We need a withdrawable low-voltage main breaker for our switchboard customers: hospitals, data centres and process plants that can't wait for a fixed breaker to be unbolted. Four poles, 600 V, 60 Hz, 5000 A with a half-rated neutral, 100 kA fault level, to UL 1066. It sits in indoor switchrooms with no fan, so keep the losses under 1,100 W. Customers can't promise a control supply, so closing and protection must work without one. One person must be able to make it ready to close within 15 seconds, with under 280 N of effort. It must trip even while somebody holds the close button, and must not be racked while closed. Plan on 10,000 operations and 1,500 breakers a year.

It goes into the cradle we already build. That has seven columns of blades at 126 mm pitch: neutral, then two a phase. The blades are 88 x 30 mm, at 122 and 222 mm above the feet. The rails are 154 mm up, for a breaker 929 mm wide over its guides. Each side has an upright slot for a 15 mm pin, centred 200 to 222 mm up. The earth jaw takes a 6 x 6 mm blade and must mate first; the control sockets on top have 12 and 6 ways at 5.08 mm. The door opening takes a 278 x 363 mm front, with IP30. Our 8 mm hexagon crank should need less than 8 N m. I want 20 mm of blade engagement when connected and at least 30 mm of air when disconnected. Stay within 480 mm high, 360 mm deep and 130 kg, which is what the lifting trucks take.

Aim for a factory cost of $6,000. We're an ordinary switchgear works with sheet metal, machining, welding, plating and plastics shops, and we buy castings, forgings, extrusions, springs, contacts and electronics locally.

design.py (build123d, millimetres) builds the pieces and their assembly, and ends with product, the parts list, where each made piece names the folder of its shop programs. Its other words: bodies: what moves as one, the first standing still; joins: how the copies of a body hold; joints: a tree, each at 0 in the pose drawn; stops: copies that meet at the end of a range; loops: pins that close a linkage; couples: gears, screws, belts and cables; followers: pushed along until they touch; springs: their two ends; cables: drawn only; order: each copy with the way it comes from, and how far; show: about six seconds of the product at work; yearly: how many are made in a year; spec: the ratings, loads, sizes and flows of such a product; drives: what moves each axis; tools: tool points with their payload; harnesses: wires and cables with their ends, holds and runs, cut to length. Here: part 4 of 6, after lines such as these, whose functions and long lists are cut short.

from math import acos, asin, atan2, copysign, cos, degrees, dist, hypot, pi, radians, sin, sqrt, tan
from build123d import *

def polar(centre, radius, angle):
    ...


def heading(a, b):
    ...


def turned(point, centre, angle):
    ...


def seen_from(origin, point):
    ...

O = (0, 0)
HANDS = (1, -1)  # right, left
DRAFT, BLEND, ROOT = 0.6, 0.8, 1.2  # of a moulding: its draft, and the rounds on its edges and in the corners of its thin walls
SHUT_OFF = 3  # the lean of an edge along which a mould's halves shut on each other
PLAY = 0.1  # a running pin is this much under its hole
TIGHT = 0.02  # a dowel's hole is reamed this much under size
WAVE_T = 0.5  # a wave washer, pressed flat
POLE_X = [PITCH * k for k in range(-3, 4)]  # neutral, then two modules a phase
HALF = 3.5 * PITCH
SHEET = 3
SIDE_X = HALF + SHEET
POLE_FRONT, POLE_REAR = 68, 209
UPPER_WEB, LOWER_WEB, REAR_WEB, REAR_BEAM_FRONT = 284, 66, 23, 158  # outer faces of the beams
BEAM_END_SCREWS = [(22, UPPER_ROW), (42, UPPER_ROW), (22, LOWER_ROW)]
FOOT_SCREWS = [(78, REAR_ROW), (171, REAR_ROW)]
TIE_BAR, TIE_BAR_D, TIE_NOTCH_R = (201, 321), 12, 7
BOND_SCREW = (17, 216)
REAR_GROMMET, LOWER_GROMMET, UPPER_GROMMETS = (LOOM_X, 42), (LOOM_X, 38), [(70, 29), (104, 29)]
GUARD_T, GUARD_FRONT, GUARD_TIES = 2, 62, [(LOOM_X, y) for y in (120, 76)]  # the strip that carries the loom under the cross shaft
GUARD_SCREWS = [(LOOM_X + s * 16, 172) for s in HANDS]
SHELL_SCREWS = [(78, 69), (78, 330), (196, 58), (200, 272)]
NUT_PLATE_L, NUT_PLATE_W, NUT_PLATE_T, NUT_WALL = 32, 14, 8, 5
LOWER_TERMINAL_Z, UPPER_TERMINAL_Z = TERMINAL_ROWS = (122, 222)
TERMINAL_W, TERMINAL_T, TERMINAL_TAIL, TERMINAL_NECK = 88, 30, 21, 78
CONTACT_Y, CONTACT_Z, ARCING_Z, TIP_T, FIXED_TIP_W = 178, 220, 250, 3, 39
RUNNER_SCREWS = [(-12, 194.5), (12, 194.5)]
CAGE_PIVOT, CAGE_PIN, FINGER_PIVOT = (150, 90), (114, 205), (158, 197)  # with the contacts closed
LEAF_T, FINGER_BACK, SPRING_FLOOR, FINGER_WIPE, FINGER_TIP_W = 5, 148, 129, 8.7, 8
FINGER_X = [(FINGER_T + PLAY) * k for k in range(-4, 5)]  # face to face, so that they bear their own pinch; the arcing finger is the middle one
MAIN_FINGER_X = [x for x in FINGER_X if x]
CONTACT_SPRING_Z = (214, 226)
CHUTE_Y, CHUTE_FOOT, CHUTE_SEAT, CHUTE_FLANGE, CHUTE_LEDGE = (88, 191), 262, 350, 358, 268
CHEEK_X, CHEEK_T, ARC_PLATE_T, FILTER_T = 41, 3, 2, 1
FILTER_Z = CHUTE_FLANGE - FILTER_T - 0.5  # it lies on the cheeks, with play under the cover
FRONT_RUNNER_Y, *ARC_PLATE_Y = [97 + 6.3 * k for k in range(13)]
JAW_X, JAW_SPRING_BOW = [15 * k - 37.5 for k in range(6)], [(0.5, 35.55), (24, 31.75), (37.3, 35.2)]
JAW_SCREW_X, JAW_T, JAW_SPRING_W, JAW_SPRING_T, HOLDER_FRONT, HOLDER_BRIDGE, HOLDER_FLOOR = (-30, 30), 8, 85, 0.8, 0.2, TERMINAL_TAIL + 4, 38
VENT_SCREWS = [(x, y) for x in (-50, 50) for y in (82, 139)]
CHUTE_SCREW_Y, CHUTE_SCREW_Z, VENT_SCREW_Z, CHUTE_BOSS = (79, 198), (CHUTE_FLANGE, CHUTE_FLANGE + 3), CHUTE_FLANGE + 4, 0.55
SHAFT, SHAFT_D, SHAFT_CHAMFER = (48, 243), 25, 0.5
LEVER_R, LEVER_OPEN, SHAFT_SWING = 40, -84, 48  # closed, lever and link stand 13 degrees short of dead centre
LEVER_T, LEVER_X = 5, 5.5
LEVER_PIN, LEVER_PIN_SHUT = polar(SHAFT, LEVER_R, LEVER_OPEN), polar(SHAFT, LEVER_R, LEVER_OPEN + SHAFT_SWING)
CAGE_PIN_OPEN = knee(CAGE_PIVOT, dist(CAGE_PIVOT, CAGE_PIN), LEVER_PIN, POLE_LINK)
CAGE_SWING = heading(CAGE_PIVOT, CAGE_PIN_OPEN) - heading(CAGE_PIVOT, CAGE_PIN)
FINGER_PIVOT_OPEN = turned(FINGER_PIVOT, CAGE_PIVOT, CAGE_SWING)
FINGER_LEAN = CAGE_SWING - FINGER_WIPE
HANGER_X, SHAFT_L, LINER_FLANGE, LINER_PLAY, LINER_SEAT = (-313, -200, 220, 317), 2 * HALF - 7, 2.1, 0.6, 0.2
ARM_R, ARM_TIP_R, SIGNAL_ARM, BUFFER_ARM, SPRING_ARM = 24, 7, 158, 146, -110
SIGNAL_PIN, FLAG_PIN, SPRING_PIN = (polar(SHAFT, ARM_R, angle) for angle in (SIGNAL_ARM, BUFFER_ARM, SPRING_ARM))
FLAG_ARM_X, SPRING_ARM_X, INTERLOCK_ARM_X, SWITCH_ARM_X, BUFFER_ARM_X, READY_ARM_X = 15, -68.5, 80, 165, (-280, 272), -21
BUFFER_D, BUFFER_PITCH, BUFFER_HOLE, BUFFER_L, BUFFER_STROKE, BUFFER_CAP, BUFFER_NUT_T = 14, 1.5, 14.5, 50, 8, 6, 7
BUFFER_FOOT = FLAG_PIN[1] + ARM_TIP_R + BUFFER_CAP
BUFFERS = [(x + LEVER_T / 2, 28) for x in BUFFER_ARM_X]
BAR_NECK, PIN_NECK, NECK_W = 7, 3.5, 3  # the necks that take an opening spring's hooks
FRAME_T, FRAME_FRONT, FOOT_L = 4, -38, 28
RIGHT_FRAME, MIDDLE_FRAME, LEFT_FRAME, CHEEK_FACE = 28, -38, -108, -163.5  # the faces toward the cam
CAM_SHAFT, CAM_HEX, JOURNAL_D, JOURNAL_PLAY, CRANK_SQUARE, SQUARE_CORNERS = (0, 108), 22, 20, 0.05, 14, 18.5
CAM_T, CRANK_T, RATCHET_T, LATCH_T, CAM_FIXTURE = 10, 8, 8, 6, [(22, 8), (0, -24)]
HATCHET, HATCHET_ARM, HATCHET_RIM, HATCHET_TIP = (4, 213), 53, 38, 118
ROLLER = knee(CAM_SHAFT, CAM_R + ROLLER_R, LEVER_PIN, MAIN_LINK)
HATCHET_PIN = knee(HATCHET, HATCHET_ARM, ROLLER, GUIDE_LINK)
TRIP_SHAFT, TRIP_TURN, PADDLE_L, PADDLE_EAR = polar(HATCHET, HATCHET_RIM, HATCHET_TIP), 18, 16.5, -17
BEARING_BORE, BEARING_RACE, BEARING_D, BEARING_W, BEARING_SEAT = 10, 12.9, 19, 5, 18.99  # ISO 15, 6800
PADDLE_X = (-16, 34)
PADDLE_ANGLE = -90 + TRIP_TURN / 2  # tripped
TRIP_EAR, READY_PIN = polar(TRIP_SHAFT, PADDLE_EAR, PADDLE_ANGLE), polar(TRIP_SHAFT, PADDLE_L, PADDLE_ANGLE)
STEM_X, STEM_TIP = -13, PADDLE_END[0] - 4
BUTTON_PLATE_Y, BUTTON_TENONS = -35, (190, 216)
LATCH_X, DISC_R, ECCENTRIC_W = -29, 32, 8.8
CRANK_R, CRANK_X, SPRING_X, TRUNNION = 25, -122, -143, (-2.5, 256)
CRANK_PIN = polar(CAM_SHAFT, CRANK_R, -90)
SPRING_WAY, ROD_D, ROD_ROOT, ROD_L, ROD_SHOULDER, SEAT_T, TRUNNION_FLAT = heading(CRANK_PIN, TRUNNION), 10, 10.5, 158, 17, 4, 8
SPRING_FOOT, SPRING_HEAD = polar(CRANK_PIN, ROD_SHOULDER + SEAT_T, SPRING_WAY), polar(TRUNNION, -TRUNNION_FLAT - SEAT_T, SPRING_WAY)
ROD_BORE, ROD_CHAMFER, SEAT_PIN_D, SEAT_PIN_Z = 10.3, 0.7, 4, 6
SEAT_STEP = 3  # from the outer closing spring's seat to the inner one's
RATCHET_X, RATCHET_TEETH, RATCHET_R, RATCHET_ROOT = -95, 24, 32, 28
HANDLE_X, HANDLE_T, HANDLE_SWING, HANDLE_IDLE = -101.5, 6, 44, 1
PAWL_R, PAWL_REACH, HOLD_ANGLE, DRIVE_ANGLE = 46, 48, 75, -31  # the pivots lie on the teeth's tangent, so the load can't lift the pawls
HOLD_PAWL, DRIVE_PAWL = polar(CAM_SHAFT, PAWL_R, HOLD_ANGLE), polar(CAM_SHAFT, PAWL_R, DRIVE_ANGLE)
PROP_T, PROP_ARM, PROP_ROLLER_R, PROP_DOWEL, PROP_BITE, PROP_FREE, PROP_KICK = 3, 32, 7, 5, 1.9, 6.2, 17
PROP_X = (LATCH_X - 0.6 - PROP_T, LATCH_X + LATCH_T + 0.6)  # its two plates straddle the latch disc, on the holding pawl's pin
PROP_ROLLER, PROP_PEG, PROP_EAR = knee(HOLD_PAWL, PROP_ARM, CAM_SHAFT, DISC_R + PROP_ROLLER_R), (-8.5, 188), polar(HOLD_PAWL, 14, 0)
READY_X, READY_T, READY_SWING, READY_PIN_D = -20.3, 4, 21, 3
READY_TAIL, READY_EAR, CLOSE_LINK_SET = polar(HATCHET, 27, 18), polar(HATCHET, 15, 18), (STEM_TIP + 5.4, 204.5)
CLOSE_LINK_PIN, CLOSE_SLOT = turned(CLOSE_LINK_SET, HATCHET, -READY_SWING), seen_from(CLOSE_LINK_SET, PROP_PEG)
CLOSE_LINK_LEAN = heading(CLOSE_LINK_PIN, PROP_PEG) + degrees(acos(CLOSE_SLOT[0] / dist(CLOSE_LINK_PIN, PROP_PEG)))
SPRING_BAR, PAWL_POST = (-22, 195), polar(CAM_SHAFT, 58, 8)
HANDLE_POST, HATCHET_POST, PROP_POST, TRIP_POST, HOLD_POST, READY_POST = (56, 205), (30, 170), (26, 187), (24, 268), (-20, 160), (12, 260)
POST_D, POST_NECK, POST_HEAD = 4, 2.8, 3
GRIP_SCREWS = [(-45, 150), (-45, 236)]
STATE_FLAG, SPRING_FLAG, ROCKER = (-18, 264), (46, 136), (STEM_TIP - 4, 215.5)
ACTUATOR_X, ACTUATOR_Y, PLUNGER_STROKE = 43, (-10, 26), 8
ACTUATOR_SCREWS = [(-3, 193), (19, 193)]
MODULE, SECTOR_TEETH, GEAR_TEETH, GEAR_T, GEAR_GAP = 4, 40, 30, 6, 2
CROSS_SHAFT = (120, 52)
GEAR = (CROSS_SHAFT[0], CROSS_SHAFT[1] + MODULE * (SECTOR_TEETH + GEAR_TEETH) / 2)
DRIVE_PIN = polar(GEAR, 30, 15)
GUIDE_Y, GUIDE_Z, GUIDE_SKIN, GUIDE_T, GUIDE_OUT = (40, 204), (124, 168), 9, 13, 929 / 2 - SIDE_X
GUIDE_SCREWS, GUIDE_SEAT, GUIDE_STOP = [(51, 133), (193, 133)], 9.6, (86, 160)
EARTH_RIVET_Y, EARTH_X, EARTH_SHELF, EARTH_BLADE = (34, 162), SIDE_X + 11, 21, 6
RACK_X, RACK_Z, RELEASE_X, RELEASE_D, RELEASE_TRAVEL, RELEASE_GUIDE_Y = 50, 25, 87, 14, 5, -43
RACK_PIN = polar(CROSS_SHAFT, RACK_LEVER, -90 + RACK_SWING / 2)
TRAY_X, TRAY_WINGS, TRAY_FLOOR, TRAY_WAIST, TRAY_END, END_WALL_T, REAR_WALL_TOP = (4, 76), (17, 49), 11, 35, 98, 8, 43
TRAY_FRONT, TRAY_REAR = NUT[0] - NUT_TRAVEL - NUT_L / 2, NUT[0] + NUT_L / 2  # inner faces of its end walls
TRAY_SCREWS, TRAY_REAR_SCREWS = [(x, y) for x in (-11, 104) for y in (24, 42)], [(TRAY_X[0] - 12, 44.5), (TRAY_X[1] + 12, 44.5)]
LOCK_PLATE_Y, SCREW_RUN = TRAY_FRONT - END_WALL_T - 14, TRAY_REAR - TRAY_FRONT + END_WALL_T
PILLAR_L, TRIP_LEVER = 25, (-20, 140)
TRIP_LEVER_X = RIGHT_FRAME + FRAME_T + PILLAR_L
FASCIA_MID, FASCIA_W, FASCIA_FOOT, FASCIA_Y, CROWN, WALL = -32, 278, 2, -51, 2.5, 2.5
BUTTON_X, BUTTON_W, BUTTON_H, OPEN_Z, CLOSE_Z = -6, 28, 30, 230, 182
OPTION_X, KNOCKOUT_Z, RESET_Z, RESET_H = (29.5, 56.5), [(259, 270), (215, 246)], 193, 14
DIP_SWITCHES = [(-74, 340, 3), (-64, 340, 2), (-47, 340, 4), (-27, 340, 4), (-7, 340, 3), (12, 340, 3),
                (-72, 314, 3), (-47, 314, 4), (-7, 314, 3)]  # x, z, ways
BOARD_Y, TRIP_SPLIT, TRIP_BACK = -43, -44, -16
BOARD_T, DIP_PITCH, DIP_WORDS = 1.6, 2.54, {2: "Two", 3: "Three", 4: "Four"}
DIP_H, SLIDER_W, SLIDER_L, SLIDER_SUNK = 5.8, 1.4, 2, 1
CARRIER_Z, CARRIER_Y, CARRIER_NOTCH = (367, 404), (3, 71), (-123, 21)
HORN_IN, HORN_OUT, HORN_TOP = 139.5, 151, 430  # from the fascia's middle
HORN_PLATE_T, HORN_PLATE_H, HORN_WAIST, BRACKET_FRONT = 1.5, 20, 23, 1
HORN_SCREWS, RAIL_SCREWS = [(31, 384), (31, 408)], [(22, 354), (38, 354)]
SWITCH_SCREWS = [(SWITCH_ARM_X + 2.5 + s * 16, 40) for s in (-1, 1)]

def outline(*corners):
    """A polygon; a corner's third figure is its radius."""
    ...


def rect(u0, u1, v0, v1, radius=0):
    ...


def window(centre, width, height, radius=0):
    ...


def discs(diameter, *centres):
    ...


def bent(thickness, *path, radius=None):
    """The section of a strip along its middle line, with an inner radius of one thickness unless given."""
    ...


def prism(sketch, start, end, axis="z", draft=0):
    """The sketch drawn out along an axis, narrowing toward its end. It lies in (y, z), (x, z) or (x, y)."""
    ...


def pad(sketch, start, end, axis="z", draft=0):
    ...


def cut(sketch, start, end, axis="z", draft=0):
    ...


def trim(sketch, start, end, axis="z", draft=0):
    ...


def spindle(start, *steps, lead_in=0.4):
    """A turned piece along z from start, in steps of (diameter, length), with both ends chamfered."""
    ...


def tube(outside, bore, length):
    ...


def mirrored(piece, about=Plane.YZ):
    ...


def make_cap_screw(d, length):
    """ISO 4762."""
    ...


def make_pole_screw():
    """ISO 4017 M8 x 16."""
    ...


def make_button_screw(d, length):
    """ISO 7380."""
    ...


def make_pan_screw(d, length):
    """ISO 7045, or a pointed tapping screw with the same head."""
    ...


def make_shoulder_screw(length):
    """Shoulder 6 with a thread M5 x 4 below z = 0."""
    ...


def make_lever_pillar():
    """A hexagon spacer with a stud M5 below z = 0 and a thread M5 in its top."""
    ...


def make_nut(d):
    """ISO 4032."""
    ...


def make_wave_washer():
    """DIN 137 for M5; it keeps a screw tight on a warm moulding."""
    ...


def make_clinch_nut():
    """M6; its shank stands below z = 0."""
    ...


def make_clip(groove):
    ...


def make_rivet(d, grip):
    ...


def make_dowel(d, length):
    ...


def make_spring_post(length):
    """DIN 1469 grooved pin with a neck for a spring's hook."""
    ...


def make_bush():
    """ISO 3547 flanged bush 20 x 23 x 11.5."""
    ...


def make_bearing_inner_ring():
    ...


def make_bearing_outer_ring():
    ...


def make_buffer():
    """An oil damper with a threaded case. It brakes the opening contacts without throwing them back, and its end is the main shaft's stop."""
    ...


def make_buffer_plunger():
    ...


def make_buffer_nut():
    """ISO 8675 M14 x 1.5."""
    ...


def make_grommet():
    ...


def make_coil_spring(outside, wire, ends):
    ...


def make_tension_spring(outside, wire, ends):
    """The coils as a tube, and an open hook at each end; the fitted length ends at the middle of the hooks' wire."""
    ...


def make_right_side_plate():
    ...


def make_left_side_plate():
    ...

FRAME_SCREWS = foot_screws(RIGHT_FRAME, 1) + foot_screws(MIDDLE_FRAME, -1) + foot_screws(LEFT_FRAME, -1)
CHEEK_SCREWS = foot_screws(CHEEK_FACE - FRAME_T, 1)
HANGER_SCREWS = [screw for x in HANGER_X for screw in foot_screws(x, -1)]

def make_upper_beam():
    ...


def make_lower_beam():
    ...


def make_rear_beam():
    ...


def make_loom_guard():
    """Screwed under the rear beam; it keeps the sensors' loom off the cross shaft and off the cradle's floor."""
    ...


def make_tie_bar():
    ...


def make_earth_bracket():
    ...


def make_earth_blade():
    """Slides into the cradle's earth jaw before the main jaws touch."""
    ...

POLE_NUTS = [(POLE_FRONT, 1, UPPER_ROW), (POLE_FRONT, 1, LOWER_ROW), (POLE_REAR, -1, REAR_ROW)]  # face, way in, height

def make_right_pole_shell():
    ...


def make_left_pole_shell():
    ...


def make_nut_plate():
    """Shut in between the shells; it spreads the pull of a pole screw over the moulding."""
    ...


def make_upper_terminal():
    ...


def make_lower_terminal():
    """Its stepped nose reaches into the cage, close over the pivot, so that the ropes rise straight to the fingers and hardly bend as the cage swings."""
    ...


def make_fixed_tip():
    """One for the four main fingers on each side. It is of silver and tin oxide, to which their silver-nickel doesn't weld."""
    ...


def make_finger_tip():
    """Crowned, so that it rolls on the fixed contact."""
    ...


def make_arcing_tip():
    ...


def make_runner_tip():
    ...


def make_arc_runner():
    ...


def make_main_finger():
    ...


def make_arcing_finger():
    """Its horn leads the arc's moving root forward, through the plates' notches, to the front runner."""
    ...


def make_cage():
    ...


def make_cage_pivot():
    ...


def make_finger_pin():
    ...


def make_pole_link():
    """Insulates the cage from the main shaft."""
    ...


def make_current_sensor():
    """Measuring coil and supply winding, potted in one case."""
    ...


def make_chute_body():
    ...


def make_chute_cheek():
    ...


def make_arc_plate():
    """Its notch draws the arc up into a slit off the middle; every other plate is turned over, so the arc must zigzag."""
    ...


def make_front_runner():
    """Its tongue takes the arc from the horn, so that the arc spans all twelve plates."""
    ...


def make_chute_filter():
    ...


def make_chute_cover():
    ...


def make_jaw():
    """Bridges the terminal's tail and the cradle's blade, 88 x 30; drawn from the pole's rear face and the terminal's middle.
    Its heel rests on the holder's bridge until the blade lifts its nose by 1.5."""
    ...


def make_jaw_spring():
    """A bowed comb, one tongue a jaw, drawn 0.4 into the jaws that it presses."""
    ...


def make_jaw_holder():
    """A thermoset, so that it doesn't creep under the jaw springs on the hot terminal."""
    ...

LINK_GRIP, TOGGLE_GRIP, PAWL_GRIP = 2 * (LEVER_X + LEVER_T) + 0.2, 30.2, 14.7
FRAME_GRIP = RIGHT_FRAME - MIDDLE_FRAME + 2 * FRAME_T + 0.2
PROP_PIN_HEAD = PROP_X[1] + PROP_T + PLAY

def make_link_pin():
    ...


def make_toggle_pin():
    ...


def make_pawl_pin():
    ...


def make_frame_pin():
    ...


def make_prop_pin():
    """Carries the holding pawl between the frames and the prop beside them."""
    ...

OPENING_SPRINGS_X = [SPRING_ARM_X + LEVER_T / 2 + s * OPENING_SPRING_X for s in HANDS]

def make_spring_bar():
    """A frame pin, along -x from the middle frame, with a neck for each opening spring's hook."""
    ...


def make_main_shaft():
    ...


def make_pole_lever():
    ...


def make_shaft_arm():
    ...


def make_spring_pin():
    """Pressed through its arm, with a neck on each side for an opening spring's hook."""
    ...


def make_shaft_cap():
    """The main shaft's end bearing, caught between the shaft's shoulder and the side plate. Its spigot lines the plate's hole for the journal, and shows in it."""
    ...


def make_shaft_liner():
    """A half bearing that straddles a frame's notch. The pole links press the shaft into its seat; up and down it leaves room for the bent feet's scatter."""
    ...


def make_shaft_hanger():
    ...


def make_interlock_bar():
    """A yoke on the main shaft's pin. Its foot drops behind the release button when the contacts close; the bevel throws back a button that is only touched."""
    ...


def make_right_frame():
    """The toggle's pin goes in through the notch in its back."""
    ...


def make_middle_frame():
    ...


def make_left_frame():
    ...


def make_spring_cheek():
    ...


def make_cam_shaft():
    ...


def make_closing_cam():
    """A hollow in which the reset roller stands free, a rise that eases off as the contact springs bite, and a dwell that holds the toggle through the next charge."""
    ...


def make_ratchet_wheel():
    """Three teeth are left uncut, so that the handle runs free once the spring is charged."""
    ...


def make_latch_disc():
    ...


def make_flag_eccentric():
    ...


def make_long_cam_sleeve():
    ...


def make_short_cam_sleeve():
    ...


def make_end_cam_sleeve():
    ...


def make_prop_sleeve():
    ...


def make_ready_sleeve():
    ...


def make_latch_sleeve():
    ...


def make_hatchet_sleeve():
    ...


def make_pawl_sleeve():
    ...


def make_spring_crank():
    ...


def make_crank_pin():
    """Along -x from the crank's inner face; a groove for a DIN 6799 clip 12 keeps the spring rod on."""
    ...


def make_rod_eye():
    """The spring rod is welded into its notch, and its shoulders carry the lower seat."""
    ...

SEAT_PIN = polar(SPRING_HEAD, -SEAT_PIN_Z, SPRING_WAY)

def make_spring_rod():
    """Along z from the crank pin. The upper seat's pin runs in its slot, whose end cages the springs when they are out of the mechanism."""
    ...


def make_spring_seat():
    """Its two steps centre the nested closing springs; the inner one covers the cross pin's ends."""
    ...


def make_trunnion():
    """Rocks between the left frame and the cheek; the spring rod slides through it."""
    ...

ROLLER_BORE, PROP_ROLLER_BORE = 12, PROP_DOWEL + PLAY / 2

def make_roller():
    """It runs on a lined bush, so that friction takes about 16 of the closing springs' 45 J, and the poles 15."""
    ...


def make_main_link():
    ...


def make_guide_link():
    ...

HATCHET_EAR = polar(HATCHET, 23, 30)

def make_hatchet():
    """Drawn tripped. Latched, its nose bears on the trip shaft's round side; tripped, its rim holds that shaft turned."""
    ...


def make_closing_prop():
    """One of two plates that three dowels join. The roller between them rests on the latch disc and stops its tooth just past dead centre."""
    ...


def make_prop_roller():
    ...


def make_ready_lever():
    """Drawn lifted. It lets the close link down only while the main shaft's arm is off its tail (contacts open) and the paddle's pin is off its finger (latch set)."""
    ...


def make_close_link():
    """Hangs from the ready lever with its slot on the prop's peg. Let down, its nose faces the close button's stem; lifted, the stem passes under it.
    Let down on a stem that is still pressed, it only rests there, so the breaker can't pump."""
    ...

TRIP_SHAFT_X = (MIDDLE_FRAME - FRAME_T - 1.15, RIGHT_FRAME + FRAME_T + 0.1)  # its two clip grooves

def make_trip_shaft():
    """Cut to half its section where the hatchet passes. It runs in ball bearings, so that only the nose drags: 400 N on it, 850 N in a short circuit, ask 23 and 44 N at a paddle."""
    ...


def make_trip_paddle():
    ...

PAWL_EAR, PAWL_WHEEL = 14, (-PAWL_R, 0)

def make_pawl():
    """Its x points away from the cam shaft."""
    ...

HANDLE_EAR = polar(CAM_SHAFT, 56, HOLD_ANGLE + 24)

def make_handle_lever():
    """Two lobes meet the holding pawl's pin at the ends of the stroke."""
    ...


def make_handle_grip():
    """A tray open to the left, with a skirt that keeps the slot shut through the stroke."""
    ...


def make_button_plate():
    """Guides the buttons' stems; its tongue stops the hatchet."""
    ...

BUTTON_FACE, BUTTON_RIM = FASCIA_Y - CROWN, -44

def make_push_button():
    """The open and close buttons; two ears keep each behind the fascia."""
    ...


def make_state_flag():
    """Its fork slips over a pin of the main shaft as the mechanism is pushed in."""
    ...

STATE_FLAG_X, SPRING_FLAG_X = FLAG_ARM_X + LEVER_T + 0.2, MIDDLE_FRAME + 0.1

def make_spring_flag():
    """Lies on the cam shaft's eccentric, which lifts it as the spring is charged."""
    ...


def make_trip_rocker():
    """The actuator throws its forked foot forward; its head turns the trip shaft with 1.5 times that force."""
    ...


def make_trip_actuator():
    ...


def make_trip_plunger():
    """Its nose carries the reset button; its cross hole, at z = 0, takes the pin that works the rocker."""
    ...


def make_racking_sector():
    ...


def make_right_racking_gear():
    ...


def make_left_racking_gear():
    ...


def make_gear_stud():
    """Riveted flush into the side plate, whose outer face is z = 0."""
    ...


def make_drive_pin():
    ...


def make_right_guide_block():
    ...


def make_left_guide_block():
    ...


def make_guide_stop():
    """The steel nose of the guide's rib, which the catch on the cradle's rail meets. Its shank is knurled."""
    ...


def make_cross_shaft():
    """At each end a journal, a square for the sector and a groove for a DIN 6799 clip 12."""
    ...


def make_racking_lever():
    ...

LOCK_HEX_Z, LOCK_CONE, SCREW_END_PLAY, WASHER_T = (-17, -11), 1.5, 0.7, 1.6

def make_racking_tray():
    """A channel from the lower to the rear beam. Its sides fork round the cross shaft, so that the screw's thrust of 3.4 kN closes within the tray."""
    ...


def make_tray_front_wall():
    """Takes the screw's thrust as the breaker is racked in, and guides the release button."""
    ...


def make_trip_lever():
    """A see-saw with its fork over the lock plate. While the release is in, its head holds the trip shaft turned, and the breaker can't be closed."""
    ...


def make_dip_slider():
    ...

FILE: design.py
def horn_slit():
    return prism(window(((HORN_IN + HORN_OUT) / 2, 28), 3.4, 36), HORN_TOP + 40, HORN_TOP - 11, draft=DRAFT)


def horn_hollow():
    return prism(rect(HORN_IN + 3.3, HORN_OUT - 3.3, 419, HORN_TOP - 2), 100, 48.5, "y", DRAFT)


def horn_rebate():
    return rect(39.3, 60, 389.8, 416.2)


def guide_horn():
    """Its slit takes a blade of the cradle's terminal box."""
    mid, low, wall = (HORN_IN + HORN_OUT) / 2, CARRIER_Z[0], HORN_IN + 3
    with BuildPart() as part:
        pad(outline((HORN_WAIST, low), (40, low), (40, 398), (56, 398), (56, 407), (48, 412), (48, 418), (55, 422), (55, HORN_TOP), (15, HORN_TOP), (15, 415), (HORN_WAIST, 415)),
            HORN_OUT, HORN_IN, "x", DRAFT)
        pad(outline((49, HORN_TOP - 1), (54, HORN_TOP - 1), (53, HORN_TOP + 3), (50, HORN_TOP + 3)), mid + 1.5, mid - 1.5, "x", DRAFT)
        cut(horn_rebate(), HORN_OUT, wall, "x", SHUT_OFF)
        cut(rect(HORN_WAIST + 2.5, 37, low + 3, 416, 1), HORN_OUT, wall, "x", DRAFT)
        pad(discs(7.4, *HORN_SCREWS), wall, HORN_OUT, "x", DRAFT)
        add([horn_slit(), horn_hollow()], mode=Mode.SUBTRACT)
        cut(discs(2.9, *HORN_SCREWS), HORN_OUT, HORN_IN + 2.5, "x", DRAFT)
        cut(discs(4.5, (44, 404.5)), wall, HORN_IN, "x", DRAFT)
    return part.part


def make_right_guide_horn():
    return guide_horn()


def make_left_guide_horn():
    return mirrored(guide_horn())


def make_horn_plate():
    """A steel wear plate on the horn's outer side, x = 0; its finger is cranked in line with the horn's slit."""
    mid, half, finger = HORN_PLATE_T / 2, HORN_PLATE_H / 2, (HORN_IN - HORN_OUT) / 2
    corners = [(-5, 4, 2), (19, 4, 1), (19, half, 2), (43, half, 2)]
    with BuildPart() as part:
        pad(bent(HORN_PLATE_T, (mid, 44), (mid, 14), (finger, 5), (finger, -6)), -half, half)
        trim(outline(*[(y, s * z, radius) for s in HANDS for y, z, radius in corners[::s]]), 2 * finger, HORN_PLATE_T, "x")
        cut(discs(4, (HORN_SCREWS[1][0], 0)), 0, HORN_PLATE_T, "x")
    return part.part


SWITCH_FOOT, SWITCH_NOSE, SWITCH_TRAVEL, SWITCH_OVERTRAVEL = 264, SIGNAL_PIN[1] + ARM_TIP_R + 0.2, 3, 3


def make_auxiliary_switch():
    """Four changeover contacts on one plunger; it hangs under the upper beam."""
    with BuildPart() as part:
        pad(rect(-22, 22, 17, 50, 1), SWITCH_FOOT, UPPER_WEB)
        cut(discs(6.1, (0, SIGNAL_PIN[0])), SWITCH_FOOT, SWITCH_FOOT + 12 + SWITCH_OVERTRAVEL)
        cut(discs(4, *[(x - SWITCH_ARM_X - 2.5, y) for x, y in SWITCH_SCREWS]), UPPER_WEB - 9, UPPER_WEB)
    return part.part


def make_switch_plunger():
    return spindle(0, (6, SWITCH_FOOT + 12 - SWITCH_NOSE), lead_in=1.5)


# Places

X, Y, Z = (1, 0, 0), (0, 1, 0), (0, 0, 1)
LEFT, FRONT, DOWN = (-1, 0, 0), (0, -1, 0), (0, 0, -1)

def side(x, point=O, angle=0):
    """For a piece drawn in (y, z), with its thickness along +x."""
    return Plane.YZ.offset(x).location * Pos(*point) * Rot(0, 0, angle)


def facing(y, point=O):
    """For a piece drawn in (x, z), with its thickness toward the front."""
    return Plane.XZ.offset(-y).location * Pos(*point)


def aimed(point, way):
    return Plane(origin=point, z_dir=way).location


def caged(point):
    """Where a point of the closed cage stands when it is open."""
    return turned(point, CAGE_PIVOT, CAGE_SWING)


def cage_at(x):
    return Pos(x, *CAGE_PIVOT) * Rot(CAGE_SWING, 0, 0) * Pos(0, -CAGE_PIVOT[0], -CAGE_PIVOT[1])


def leaves_at(xs):
    return [side(x + u, FINGER_PIVOT_OPEN, FINGER_LEAN) for x in xs for u in (-LEAF_T, 0)]


def tip_at(x, z):
    return Pos(x, *FINGER_PIVOT_OPEN) * Rot(FINGER_LEAN, 0, 0) * Pos(0, *seen_from(FINGER_PIVOT, (CONTACT_Y - TIP_T, z))) * Rot(-90, 0, 0)


def hooked(outside, wire, coils, free, xs, anchors, bodies, necks=(POST_NECK, POST_NECK)):
    """A tension spring, whose ends lie behind the necks of its two anchors."""
    ends = [polar(own, (neck + wire) / 2, heading(other, own)) for neck, own, other in zip(necks, anchors, anchors[::-1])]
    return outside, wire, coils, free, xs, ends, bodies


def contact_spring_ends(z):
    back = turned((FINGER_BACK, FINGER_PIVOT[1]), FINGER_PIVOT, -FINGER_WIPE)
    return caged((SPRING_FLOOR, z)), caged((back[0] + (z - 4 - back[1]) * tan(radians(FINGER_WIPE)), z))


SCREW_END = aimed((RACK_X, TRAY_REAR + END_WALL_T + SCREW_END_PLAY, RACK_Z), Y)
CLUSTERS = [Pos(x, POLE_REAR, z) for x in POLE_X for z in TERMINAL_ROWS]
JAW_ROWS = [cluster * Rot(0, turn, 0) for cluster in CLUSTERS for turn in (0, 180)]
ARMS = [(SPRING_ARM_X, SPRING_ARM), (FLAG_ARM_X, BUFFER_ARM), (INTERLOCK_ARM_X, SIGNAL_ARM), (SWITCH_ARM_X, SIGNAL_ARM), *[(x, BUFFER_ARM) for x in BUFFER_ARM_X], (READY_ARM_X, SIGNAL_ARM)]
LINK_PINS = [(x, point) for x in POLE_X for point in (CAGE_PIN_OPEN,)] + [(0, HATCHET_PIN)] + [(x, LEVER_PIN) for x in POLE_X if x]
TOGGLE_PINS = [(0, LEVER_PIN), (0, ROLLER), (RACK_X, RACK_PIN)]
FRAME_PINS = [(RIGHT_FRAME + FRAME_T, HATCHET), (MIDDLE_FRAME, HOLD_PAWL), (MIDDLE_FRAME, SPRING_BAR)]
TRIP_BEARINGS = [side(x, TRIP_SHAFT) for x in (RIGHT_FRAME + FRAME_T - BEARING_W, MIDDLE_FRAME - FRAME_T)]
HOLD_EAR, DRIVE_EAR = polar(HOLD_PAWL, PAWL_EAR, HOLD_ANGLE), polar(DRIVE_PAWL, PAWL_EAR, DRIVE_ANGLE)
HANDLE_SPRING_X, HATCHET_SPRING_X, PROP_SPRING_X, TRIP_SPRING_X, HOLD_SPRING_X, DRIVE_SPRING_X, READY_SPRING_X = -90, 19, LATCH_X + LATCH_T / 2, -21, -70, -79.5, -29.3

# Spring posts: length, then for each the piece that it is pressed into, its place, the x of its neck and the way that it points
SPRING_POSTS = {
    "Short spring post": (16, [("Handle lever-1", HANDLE_EAR, HANDLE_SPRING_X, X), ("Pawl-1", DRIVE_EAR, DRIVE_SPRING_X, X),
                               ("Right frame-1", HATCHET_POST, HATCHET_SPRING_X, LEFT), ("Middle frame-1", READY_POST, READY_SPRING_X, X),
                               ("Ready lever-1", READY_EAR, READY_SPRING_X, LEFT), ("Trip paddle-1", TRIP_EAR, TRIP_SPRING_X, LEFT)]),
    "Middle spring post": (25, [("Left frame-1", HANDLE_POST, HANDLE_SPRING_X, X), ("Handle lever-1", PAWL_POST, DRIVE_SPRING_X, X),
                                ("Hatchet-1", HATCHET_EAR, HATCHET_SPRING_X, X), ("Middle frame-1", TRIP_POST, TRIP_SPRING_X, X), ("Pawl-2", HOLD_EAR, HOLD_SPRING_X, X),
                                ("Middle frame-1", PROP_POST, PROP_SPRING_X, X)]),
    "Long spring post": (35, [("Middle frame-1", HOLD_POST, HOLD_SPRING_X, LEFT)]),
}

# Coil springs: outside, wire, active coils, free length, then a contact spring's height, or for the others the x of each copy, ends, the bodies at the ends
CONTACT_SPRINGS = {"Lower contact spring": (8, 1, 7, 26.5, CONTACT_SPRING_Z[0]), "Upper contact spring": (8, 1, 7, 26.5, CONTACT_SPRING_Z[1])}

SPRINGS = {
    "Closing spring": (40, 5, 12.5, 165, [SPRING_X], (SPRING_FOOT, SPRING_HEAD), ("spring rod", "trunnion")),
    "Inner closing spring": (28, 3.5, 17.5, 161, [SPRING_X], (polar(SPRING_FOOT, SEAT_STEP, SPRING_WAY), polar(SPRING_HEAD, -SEAT_STEP, SPRING_WAY)), ("spring rod", "trunnion")),
    "Opening spring": hooked(18, 2.2, 13, 58, OPENING_SPRINGS_X, (SPRING_BAR, SPRING_PIN), ("frame", "main shaft"), (BAR_NECK, PIN_NECK)),
    "Handle spring": hooked(8, 0.9, 58, 68, [HANDLE_SPRING_X], (HANDLE_POST, HANDLE_EAR), ("frame", "handle")),
    "Hatchet spring": hooked(7, 0.9, 25, 36, [HATCHET_SPRING_X], (HATCHET_POST, HATCHET_EAR), ("frame", "hatchet")),
    "Prop spring": hooked(7, 0.9, 20, 31, [PROP_SPRING_X], (PROP_POST, PROP_EAR), ("frame", "prop"), (POST_NECK, PROP_DOWEL)),
    "Ready spring": hooked(6, 0.5, 36, 30, [READY_SPRING_X], (READY_POST, READY_EAR), ("frame", "ready lever")),
    "Trip spring": hooked(7, 0.7, 26, 32, [TRIP_SPRING_X], (TRIP_POST, TRIP_EAR), ("frame", "trip shaft")),
    "Holding pawl spring": hooked(7, 0.7, 26, 32, [HOLD_SPRING_X], (HOLD_POST, HOLD_EAR), ("frame", "holding pawl")),
    "Drive pawl spring": hooked(7, 0.7, 26, 32, [DRIVE_SPRING_X], (PAWL_POST, DRIVE_EAR), ("handle", "drive pawl")),
    "Open button spring": (8.5, 0.7, 6, 21, [STEM_X], ((BUTTON_PLATE_Y, OPEN_Z), (BUTTON_FACE + WALL, OPEN_Z)), ("frame", "open button")),
    "Close button spring": (8.5, 0.7, 6, 21, [STEM_X], ((BUTTON_PLATE_Y, CLOSE_Z), (BUTTON_FACE + WALL, CLOSE_Z)), ("frame", "close button")),
    "Release spring": (13, 0.9, 3, 16, [RELEASE_X], ((TRAY_FRONT - END_WALL_T, RACK_Z), (LOCK_PLATE_Y + SHEET, RACK_Z)), ("frame", "release")),
}


def along(x, ends):
    return side(x, ends[0], heading(*ends) + 90) * Rot(90, 0, 0)


def copies(piece, places):
    return [Part(piece.wrapped.Moved(place.wrapped)) for place in places]


def springs(name):
    outside, wire, _, free, xs, ends, _ = SPRINGS[name]
    make = make_coil_spring if free > dist(*ends) else make_tension_spring
    return copies(make(outside, wire, ends), [along(x, ends) for x in xs])


def spring_posts(name):
    length, posts = SPRING_POSTS[name]
    return copies(make_spring_post(length), [aimed((x, *point), way) * Pos(0, 0, POST_HEAD - length) for _, point, x, way in posts])


def contact_springs(name):
    outside, wire, _, _, z = CONTACT_SPRINGS[name]
    ends = contact_spring_ends(z)
    return copies(make_coil_spring(outside, wire, ends), [along(x + f, ends) for x in POLE_X for f in FINGER_X])


def dip_sliders(ways):
    row = [DIP_PITCH * (k - (ways - 1) / 2) for k in range(ways)]
    return copies(make_dip_slider(), [facing(BOARD_Y - DIP_H + SLIDER_SUNK, (x + u, z - SLIDER_L / 2)) for x, z, count in DIP_SWITCHES if count == ways for u in row])


if __name__ == "__main__":
    poles = [Pos(x, 0, 0) for x in POLE_X]
    outward = lambda x, points: [aimed((s * x, *point), (s, 0, 0)) for s in HANDS for point in points]
    both = lambda inner, thickness: (inner, -inner - thickness)
    assembly = Compound(children=[
        side(HALF) * make_right_side_plate(),  # Right side plate-1
        side(-HALF) * make_left_side_plate(),  # Left side plate-1
        Pos() * make_upper_beam(),  # Upper beam-1
        Pos() * make_lower_beam(),  # Lower beam-1
        Pos() * make_rear_beam(),  # Rear beam-1
        *copies(make_clinch_nut(), [aimed((s * (HALF - SHEET), *point), (-s, 0, 0)) for point in (*BEAM_END_SCREWS, FOOT_SCREWS[1]) for s in HANDS]),  # Beam nut
        *copies(make_clinch_nut(), [Pos(*point, LOWER_WEB) for point in TRAY_SCREWS] + [aimed((x, REAR_BEAM_FRONT + SHEET, z), Y) for x, z in TRAY_REAR_SCREWS]),  # Tray nut
        *copies(make_grommet(), [facing(REAR_BEAM_FRONT + SHEET, REAR_GROMMET), Pos(*LOWER_GROMMET, LOWER_WEB - SHEET), *[Pos(*point, UPPER_WEB) for point in UPPER_GROMMETS]]),  # Grommet
        Pos(0, 0, REAR_WEB - GUARD_T) * make_loom_guard(),  # Loom guard-1
        *copies(make_pan_screw(4, 8), [aimed((*point, REAR_WEB - GUARD_T), DOWN) for point in GUARD_SCREWS]),  # Guard screw
        side(0, TIE_BAR) * make_tie_bar(),  # Tie bar-1
        *copies(make_button_screw(8, 16), outward(SIDE_X, [TIE_BAR])),  # Tie screw
        *copies(make_button_screw(6, 12), outward(SIDE_X, BEAM_END_SCREWS) + outward(SIDE_X, FOOT_SCREWS[1:])[1:]),  # Side screw
        Pos(SIDE_X, 0, 0) * make_earth_bracket(),  # Earth bracket-1
        Pos(EARTH_X, 0, EARTH_SHELF) * make_earth_blade(),  # Earth blade-1
        *copies(make_rivet(3, 8), [Pos(EARTH_X, y, EARTH_SHELF + 2) for y in EARTH_RIVET_Y]),  # Earth rivet
        *copies(make_button_screw(6, 12), [side(SIDE_X + 2, point) for point in FOOT_SCREWS]),  # Earth screw
        side(SIDE_X, BOND_SCREW) * make_button_screw(5, 12),  # Bonding screw-1
        aimed((HALF, *BOND_SCREW), LEFT) * make_nut(5),  # Bonding nut-1

        *copies(make_right_pole_shell(), poles),  # Right pole shell
        *copies(make_left_pole_shell(), poles),  # Left pole shell
        *copies(make_pan_screw(4.8, 25), [side(x + 10, point) for x in POLE_X for point in SHELL_SCREWS]),  # Shell screw
        *copies(make_nut_plate(), [Pos(x, face + inward * NUT_WALL, z) * Rot(-90 * inward, 0, 0) for x in POLE_X for face, inward, z in POLE_NUTS]),  # Nut plate
        *copies(make_pole_screw(), [aimed((x, face - inward * SHEET, z), (0, -inward, 0)) for face, inward, z in POLE_NUTS for x in POLE_X]),  # Pole screw
        *copies(make_upper_terminal(), [Pos(x, 0, UPPER_TERMINAL_Z) for x in POLE_X]),  # Upper terminal
        *copies(make_lower_terminal(), [Pos(x, 0, LOWER_TERMINAL_Z) for x in POLE_X]),  # Lower terminal
        *copies(make_current_sensor(), [Pos(x, 0, LOWER_TERMINAL_Z) for x in POLE_X]),  # Current sensor
        *copies(make_fixed_tip(), [facing(CONTACT_Y + TIP_T, (x + s * (TERMINAL_W - FIXED_TIP_W) / 2, CONTACT_Z)) for x in POLE_X for s in HANDS]),  # Fixed tip
        *copies(make_arc_runner(), poles),  # Arc runner
        *copies(make_runner_tip(), [facing(CONTACT_Y + TIP_T, (x, ARCING_Z)) for x in POLE_X]),  # Runner tip
        *copies(make_cap_screw(5, 10), [Pos(x + u, y, UPPER_TERMINAL_Z + TERMINAL_T / 2 + SHEET) for x in POLE_X for u, y in RUNNER_SCREWS]),  # Runner screw
        *copies(make_cage(), [cage_at(x) for x in POLE_X]),  # Cage
        *copies(make_cage_pivot(), [side(x, CAGE_PIVOT) for x in POLE_X]),  # Cage pivot
        *copies(make_finger_pin(), [side(x, FINGER_PIVOT_OPEN, FINGER_LEAN) for x in POLE_X]),  # Finger pin
        *copies(make_main_finger(), leaves_at(x + f for x in POLE_X for f in MAIN_FINGER_X)),  # Main finger
        *copies(make_finger_tip(), [tip_at(x + f, CONTACT_Z) for x in POLE_X for f in MAIN_FINGER_X]),  # Finger tip
        *copies(make_arcing_finger(), leaves_at(POLE_X)),  # Arcing finger
        *copies(make_arcing_tip(), [tip_at(x, ARCING_Z) for x in POLE_X]),  # Arcing tip
        *contact_springs("Lower contact spring"),  # Lower contact spring
        *contact_springs("Upper contact spring"),  # Upper contact spring
        *copies(make_pole_link(), [side(x - 5, LEVER_PIN, heading(LEVER_PIN, CAGE_PIN_OPEN)) for x in POLE_X]),  # Pole link
        *copies(make_chute_body(), poles),  # Chute body
        *copies(make_chute_cheek(), [side(x + u) for x in POLE_X for u in both(CHEEK_X, CHEEK_T)]),  # Chute cheek
        *copies(make_arc_plate(), [facing(y + ARC_PLATE_T * (1 - k % 2), (x, 0)) * Rot(0, 180 * k, 0) for x in POLE_X for k, y in enumerate(ARC_PLATE_Y)]),  # Arc plate
        *copies(make_front_runner(), [facing(FRONT_RUNNER_Y + ARC_PLATE_T, (x, 0)) for x in POLE_X]),  # Front runner
        *copies(make_chute_filter(), [Pos(x, sum(CHUTE_Y) / 2, FILTER_Z) for x in POLE_X]),  # Chute filter
        *copies(make_chute_cover(), poles),  # Chute cover
        *copies(make_pan_screw(2.9, 9.5), [Pos(x + u, y, VENT_SCREW_Z) for x in POLE_X for u, y in VENT_SCREWS]),  # Chute cover screw
        *copies(make_nut(5), [Pos(x, y, CHUTE_SEAT - 10.7) for x in POLE_X for y in CHUTE_SCREW_Y]),  # Chute nut
        *copies(make_wave_washer(), [Pos(x, *seat) for x in POLE_X for seat in zip(CHUTE_SCREW_Y, CHUTE_SCREW_Z)]),  # Chute washer
        *copies(make_button_screw(5, 20), [Pos(x, CHUTE_SCREW_Y[0], CHUTE_SCREW_Z[0] + WAVE_T) for x in POLE_X]),  # Front chute screw
        *copies(make_cap_screw(5, 25), [Pos(x, CHUTE_SCREW_Y[1], CHUTE_SCREW_Z[1] + WAVE_T) for x in POLE_X]),  # Rear chute screw
        *copies(make_jaw_holder(), CLUSTERS),  # Jaw holder
        *copies(make_jaw(), [row * side(x - 4) for row in JAW_ROWS for x in JAW_X]),  # Jaw
        *copies(make_jaw_spring(), JAW_ROWS),  # Jaw spring
        *copies(make_wave_washer(), [cluster * aimed((x, HOLDER_BRIDGE, 0), Y) for cluster in CLUSTERS for x in JAW_SCREW_X]),  # Holder washer
        *copies(make_cap_screw(5, 12), [cluster * aimed((x, HOLDER_BRIDGE + WAVE_T, 0), Y) for cluster in CLUSTERS for x in JAW_SCREW_X]),  # Holder screw

        side(0, SHAFT) * make_main_shaft(),  # Main shaft-1
        *copies(make_pole_lever(), [side(x + u, SHAFT, LEVER_OPEN) for x in POLE_X for u in both(LEVER_X, LEVER_T)]),  # Pole lever
        *copies(make_shaft_arm(), [side(x, SHAFT, angle) for x, angle in ARMS]),  # Shaft arm
        side(SPRING_ARM_X + LEVER_T / 2, SPRING_PIN) * make_spring_pin(),  # Spring pin-1
        *copies(make_dowel(6, 10), [side(FLAG_ARM_X, FLAG_PIN), side(INTERLOCK_ARM_X, SIGNAL_PIN)]),  # Signal pin
        *copies(make_shaft_cap(), outward(HALF, [SHAFT])),  # Shaft cap
        *copies(make_shaft_hanger(), [Pos(x, 0, 0) for x in HANGER_X]),  # Shaft hanger
        *copies(make_shaft_liner(), [side(x - FRAME_T) for x in (RIGHT_FRAME + FRAME_T, MIDDLE_FRAME, LEFT_FRAME, *HANGER_X)]),  # Shaft liner
        *copies(make_clinch_nut(), [aimed((*point, UPPER_WEB - FRAME_T), DOWN) for point in HANGER_SCREWS]),  # Hanger nut
        *copies(make_cap_screw(6, 12), [Pos(*point, UPPER_WEB + SHEET) for point in HANGER_SCREWS]),  # Hanger screw
        *copies(make_buffer(), [Pos(*point, BUFFER_FOOT) for point in BUFFERS]),  # Buffer
        *copies(make_buffer_plunger(), [Pos(*point, BUFFER_FOOT) for point in BUFFERS]),  # Buffer plunger
        *copies(make_buffer_nut(), [Pos(*point, z) for z in (UPPER_WEB + SHEET, UPPER_WEB - BUFFER_NUT_T) for point in BUFFERS]),  # Buffer nut
        *copies(make_link_pin(), [aimed((x + LEVER_X + LEVER_T, *point), LEFT) for x, point in LINK_PINS]),  # Link pin
        *copies(make_clip(8), [side(x + LEVER_X + LEVER_T - LINK_GRIP - 1, point) for x, point in LINK_PINS]),  # Link clip
        *copies(make_toggle_pin(), [aimed((x + 15, *point), LEFT) for x, point in TOGGLE_PINS]),  # Toggle pin
        *copies(make_clip(8), [side(x + 14 - TOGGLE_GRIP, point) for x, point in TOGGLE_PINS]),  # Toggle clip
        side(RELEASE_X - 1.5, SIGNAL_PIN) * make_interlock_bar(),  # Interlock bar-1

        Pos(RIGHT_FRAME, 0, 0) * make_right_frame(),  # Right frame-1
        Pos(MIDDLE_FRAME, 0, 0) * make_middle_frame(),  # Middle frame-1
        Pos(LEFT_FRAME, 0, 0) * make_left_frame(),  # Left frame-1
        Pos(CHEEK_FACE - FRAME_T, 0, 0) * make_spring_cheek(),  # Spring cheek-1
        *copies(make_clinch_nut(), [aimed((*point, UPPER_WEB - FRAME_T), DOWN) for point in FRAME_SCREWS + CHEEK_SCREWS]),  # Upper frame nut
        *copies(make_clinch_nut(), [Pos(*point, LOWER_WEB + FRAME_T) for point in FRAME_SCREWS]),  # Lower frame nut
        *copies(make_cap_screw(6, 12), [Pos(*point, UPPER_WEB + SHEET) for point in FRAME_SCREWS + CHEEK_SCREWS]),  # Upper frame screw
        *copies(make_cap_screw(6, 12), [aimed((*point, LOWER_WEB - SHEET), DOWN) for point in FRAME_SCREWS]),  # Lower frame screw
        aimed((RIGHT_FRAME + FRAME_T, *HATCHET), LEFT) * make_frame_pin(),  # Frame pin-1
        aimed((PROP_PIN_HEAD, *HOLD_PAWL), LEFT) * make_prop_pin(),  # Prop pin-1
        aimed((MIDDLE_FRAME, *SPRING_BAR), LEFT) * make_spring_bar(),  # Spring bar-1
        *copies(make_clip(8), [side(x - FRAME_GRIP - 1, point) for x, point in FRAME_PINS]),  # Frame clip
        *copies(make_bush(), [side(x, CAM_SHAFT) for x in (RIGHT_FRAME, LEFT_FRAME - FRAME_T)]),  # Cam shaft bush
        side(0, CAM_SHAFT) * make_cam_shaft(),  # Cam shaft-1
        side(-CAM_T / 2, CAM_SHAFT) * make_closing_cam(),  # Closing cam-1
        side(RATCHET_X, CAM_SHAFT) * make_ratchet_wheel(),  # Ratchet wheel-1
        side(LATCH_X, CAM_SHAFT) * make_latch_disc(),  # Latch disc-1
        side(LATCH_X - ECCENTRIC_W, CAM_SHAFT) * make_flag_eccentric(),  # Flag eccentric-1
        side(RATCHET_X + RATCHET_T, CAM_SHAFT) * make_long_cam_sleeve(),  # Long cam sleeve-1
        side(LATCH_X + LATCH_T, CAM_SHAFT) * make_short_cam_sleeve(),  # Short cam sleeve-1
        side(CAM_T / 2, CAM_SHAFT) * make_end_cam_sleeve(),  # End cam sleeve-1
        side(CRANK_X, CAM_SHAFT) * make_spring_crank(),  # Spring crank-1
        aimed((CRANK_X + CRANK_T / 2, -15, CAM_SHAFT[1]), Y) * make_dowel(4, 30),  # Crank dowel-1
        aimed((CRANK_X + CRANK_T, *CRANK_PIN), LEFT) * make_crank_pin(),  # Crank pin-1
        side(SPRING_X - 6.4, CRANK_PIN) * make_clip(12),  # Crank clip-1
        side(SPRING_X - 5, CRANK_PIN, SPRING_WAY - 90) * make_rod_eye(),  # Rod eye-1
        along(SPRING_X, (CRANK_PIN, TRUNNION)) * make_spring_rod(),  # Spring rod-1
        *copies(make_spring_seat(), [along(SPRING_X, (SPRING_FOOT, SPRING_HEAD)), along(SPRING_X, (SPRING_HEAD, SPRING_FOOT))]),  # Spring seat
        side(SPRING_X - 10, SEAT_PIN) * make_dowel(SEAT_PIN_D, 20),  # Seat pin-1
        side(SPRING_X, TRUNNION, SPRING_WAY - 90) * make_trunnion(),  # Trunnion-1
        side(-CAM_T / 2, ROLLER) * make_roller(),  # Roller-1
        side(-CAM_T / 2, ROLLER) * tube(ROLLER_BORE + TIGHT, 10, CAM_T),  # Roller bush-1
        *copies(make_main_link(), [side(x, LEVER_PIN, heading(LEVER_PIN, ROLLER)) for x in both(11, 4)]),  # Main link
        *copies(make_guide_link(), [side(x, HATCHET_PIN, heading(HATCHET_PIN, ROLLER)) for x in both(LEVER_X, LEVER_T)]),  # Guide link
        side(-CAM_T / 2, HATCHET) * make_hatchet(),  # Hatchet-1
        *copies(make_closing_prop(), [side(x, HOLD_PAWL) for x in PROP_X]),  # Closing prop
        side(LATCH_X, PROP_ROLLER) * make_prop_roller(),  # Prop roller-1
        *copies(make_dowel(PROP_DOWEL, 14), [side(PROP_X[0] - 0.4, point) for point in (PROP_ROLLER, PROP_EAR)]),  # Prop dowel
        side(PROP_X[0], PROP_PEG) * make_dowel(PROP_DOWEL, 20),  # Prop peg-1
        side(MIDDLE_FRAME, HOLD_PAWL) * make_prop_sleeve(),  # Prop sleeve-1
        side(MIDDLE_FRAME, HATCHET) * make_ready_sleeve(),  # Ready sleeve-1
        side(READY_X, HATCHET) * make_ready_lever(),  # Ready lever-1
        side(READY_X + READY_T + PLAY, CLOSE_LINK_PIN, CLOSE_LINK_LEAN) * make_close_link(),  # Close link-1
        side(READY_X + READY_T, CLOSE_LINK_PIN) * make_shoulder_screw(READY_T + 2 * PLAY),  # Close link screw-1
        side(PADDLE_X[0] - 4, READY_PIN) * make_dowel(READY_PIN_D, 10),  # Ready pin-1
        side(PADDLE_X[1], TRIP_EAR) * make_dowel(POST_D, 28),  # Trip pin-1
        side(RIGHT_FRAME + FRAME_T, TRIP_LEVER) * make_lever_pillar(),  # Lever pillar-1
        side(TRIP_LEVER_X + PLAY, TRIP_LEVER) * make_trip_lever(),  # Trip lever-1
        side(TRIP_LEVER_X, TRIP_LEVER) * make_shoulder_screw(SHEET + 2 * PLAY),  # Trip lever screw-1
        side(READY_X + READY_T + PLAY, HATCHET) * make_latch_sleeve(),  # Latch sleeve-1
        side(CAM_T / 2 + PLAY, HATCHET) * make_hatchet_sleeve(),  # Hatchet sleeve-1
        side(RATCHET_X + RATCHET_T + PLAY, HOLD_PAWL) * make_pawl_sleeve(),  # Pawl sleeve-1
        side(0, TRIP_SHAFT, PADDLE_ANGLE) * make_trip_shaft(),  # Trip shaft-1
        *copies(make_bearing_outer_ring(), TRIP_BEARINGS),  # Bearing outer ring
        *copies(make_bearing_inner_ring(), TRIP_BEARINGS),  # Bearing inner ring
        *copies(make_trip_paddle(), [side(x, TRIP_SHAFT, PADDLE_ANGLE) for x in PADDLE_X]),  # Trip paddle
        *copies(make_dowel(2.5, 14), [along(x + 3, (polar(TRIP_SHAFT, 7, PADDLE_ANGLE + 90), TRIP_SHAFT)) for x in PADDLE_X]),  # Paddle dowel
        *copies(make_clip(8), [side(x + 0.02, TRIP_SHAFT) for x in TRIP_SHAFT_X]),  # Trip shaft clip
        side(HANDLE_X, CAM_SHAFT) * make_handle_lever(),  # Handle lever-1
        Pos() * make_handle_grip(),  # Handle grip-1
        *copies(make_pan_screw(3.5, 13), [aimed((HANDLE_X, *point), LEFT) for point in GRIP_SCREWS]),  # Grip screw
        *copies(make_pawl(), [side(RATCHET_X, DRIVE_PAWL, DRIVE_ANGLE), side(RATCHET_X, HOLD_PAWL, HOLD_ANGLE)]),  # Pawl
        side(HANDLE_X, DRIVE_PAWL) * make_pawl_pin(),  # Pawl pin-1
        side(HANDLE_X + PAWL_GRIP, DRIVE_PAWL) * make_clip(8),  # Pawl clip-1
        *spring_posts("Short spring post"),  # Short spring post
        *spring_posts("Middle spring post"),  # Middle spring post
        *spring_posts("Long spring post"),  # Long spring post
        *springs("Closing spring"),  # Closing spring
        *springs("Inner closing spring"),  # Inner closing spring
        *springs("Opening spring"),  # Opening spring
        *springs("Handle spring"),  # Handle spring
        *springs("Hatchet spring"),  # Hatchet spring
        *springs("Prop spring"),  # Prop spring
        *springs("Ready spring"),  # Ready spring
        *springs("Trip spring"),  # Trip spring
        *springs("Holding pawl spring"),  # Holding pawl spring
        *springs("Drive pawl spring"),  # Drive pawl spring
        *springs("Open button spring"),  # Open button spring
        *springs("Close button spring"),  # Close button spring
        facing(BUTTON_PLATE_Y + SHEET) * make_button_plate(),  # Button plate-1
        Pos(BUTTON_X, 0, OPEN_Z) * make_push_button(),  # Open button-1
        Pos(BUTTON_X, 0, CLOSE_Z) * make_push_button(),  # Close button-1
        side(STATE_FLAG_X, STATE_FLAG) * make_state_flag(),  # State flag-1
        side(SPRING_FLAG_X, SPRING_FLAG) * make_spring_flag(),  # Spring flag-1
        side(RIGHT_FRAME + FRAME_T, ROCKER) * make_trip_rocker(),  # Trip rocker-1
        aimed((RIGHT_FRAME, *STATE_FLAG), LEFT) * make_shoulder_screw(8),  # State flag screw-1
        side(MIDDLE_FRAME, SPRING_FLAG) * make_shoulder_screw(4),  # Spring flag screw-1
        side(RIGHT_FRAME + FRAME_T, ROCKER) * make_shoulder_screw(8),  # Rocker screw-1
        Pos(ACTUATOR_X, 0, RESET_Z) * make_trip_actuator(),  # Trip actuator-1
        Pos(ACTUATOR_X, ROCKER[0], RESET_Z) * Rot(-90, 0, 0) * make_trip_plunger(),  # Trip plunger-1
        side(ACTUATOR_X - 7, (ROCKER[0], RESET_Z)) * make_dowel(3, 10),  # Plunger pin-1
        *copies(make_pan_screw(3, 8), [aimed((RIGHT_FRAME, *point), LEFT) for point in ACTUATOR_SCREWS]),  # Actuator screw

        side(0, CROSS_SHAFT) * make_cross_shaft(),  # Cross shaft-1
        *copies(make_bush(), [aimed((s * SIDE_X, *CROSS_SHAFT), (-s, 0, 0)) for s in HANDS]),  # Cross shaft bush
        *copies(make_racking_lever(), [side(RACK_X + u, CROSS_SHAFT, heading(CROSS_SHAFT, RACK_PIN)) for u in both(LEVER_X, LEVER_T)]),  # Racking lever
        *copies(make_racking_sector(), [side(x, CROSS_SHAFT) for x in both(SIDE_X + GEAR_GAP, GEAR_T)]),  # Racking sector
        *copies(make_clip(12), [side(x, CROSS_SHAFT, 135) for x in both(SIDE_X + GEAR_GAP + GEAR_T, 1.3)]),  # Sector clip

        side(SIDE_X + GEAR_GAP, GEAR) * make_right_racking_gear(),  # Right racking gear-1
        side(-SIDE_X - GEAR_GAP, GEAR) * make_left_racking_gear(),  # Left racking gear-1
        *copies(make_gear_stud(), outward(SIDE_X, [GEAR])),  # Gear stud
        *copies(tube(30, 17, 1.9), outward(SIDE_X, [GEAR])),  # Thrust washer
        *copies(make_drive_pin(), outward(SIDE_X + GEAR_GAP + GEAR_T, [DRIVE_PIN])),  # Drive pin
        side(SIDE_X) * make_right_guide_block(),  # Right guide block-1
        side(-SIDE_X) * make_left_guide_block(),  # Left guide block-1
        *copies(make_guide_stop(), outward(SIDE_X + GUIDE_T, [GUIDE_STOP])),  # Guide stop
        *copies(make_button_screw(6, 12), outward(SIDE_X + GUIDE_SEAT, GUIDE_SCREWS)),  # Guide screw
        Pos() * make_racking_tray(),  # Racking tray-1
        facing(TRAY_FRONT) * make_tray_front_wall(),  # Tray front wall-1
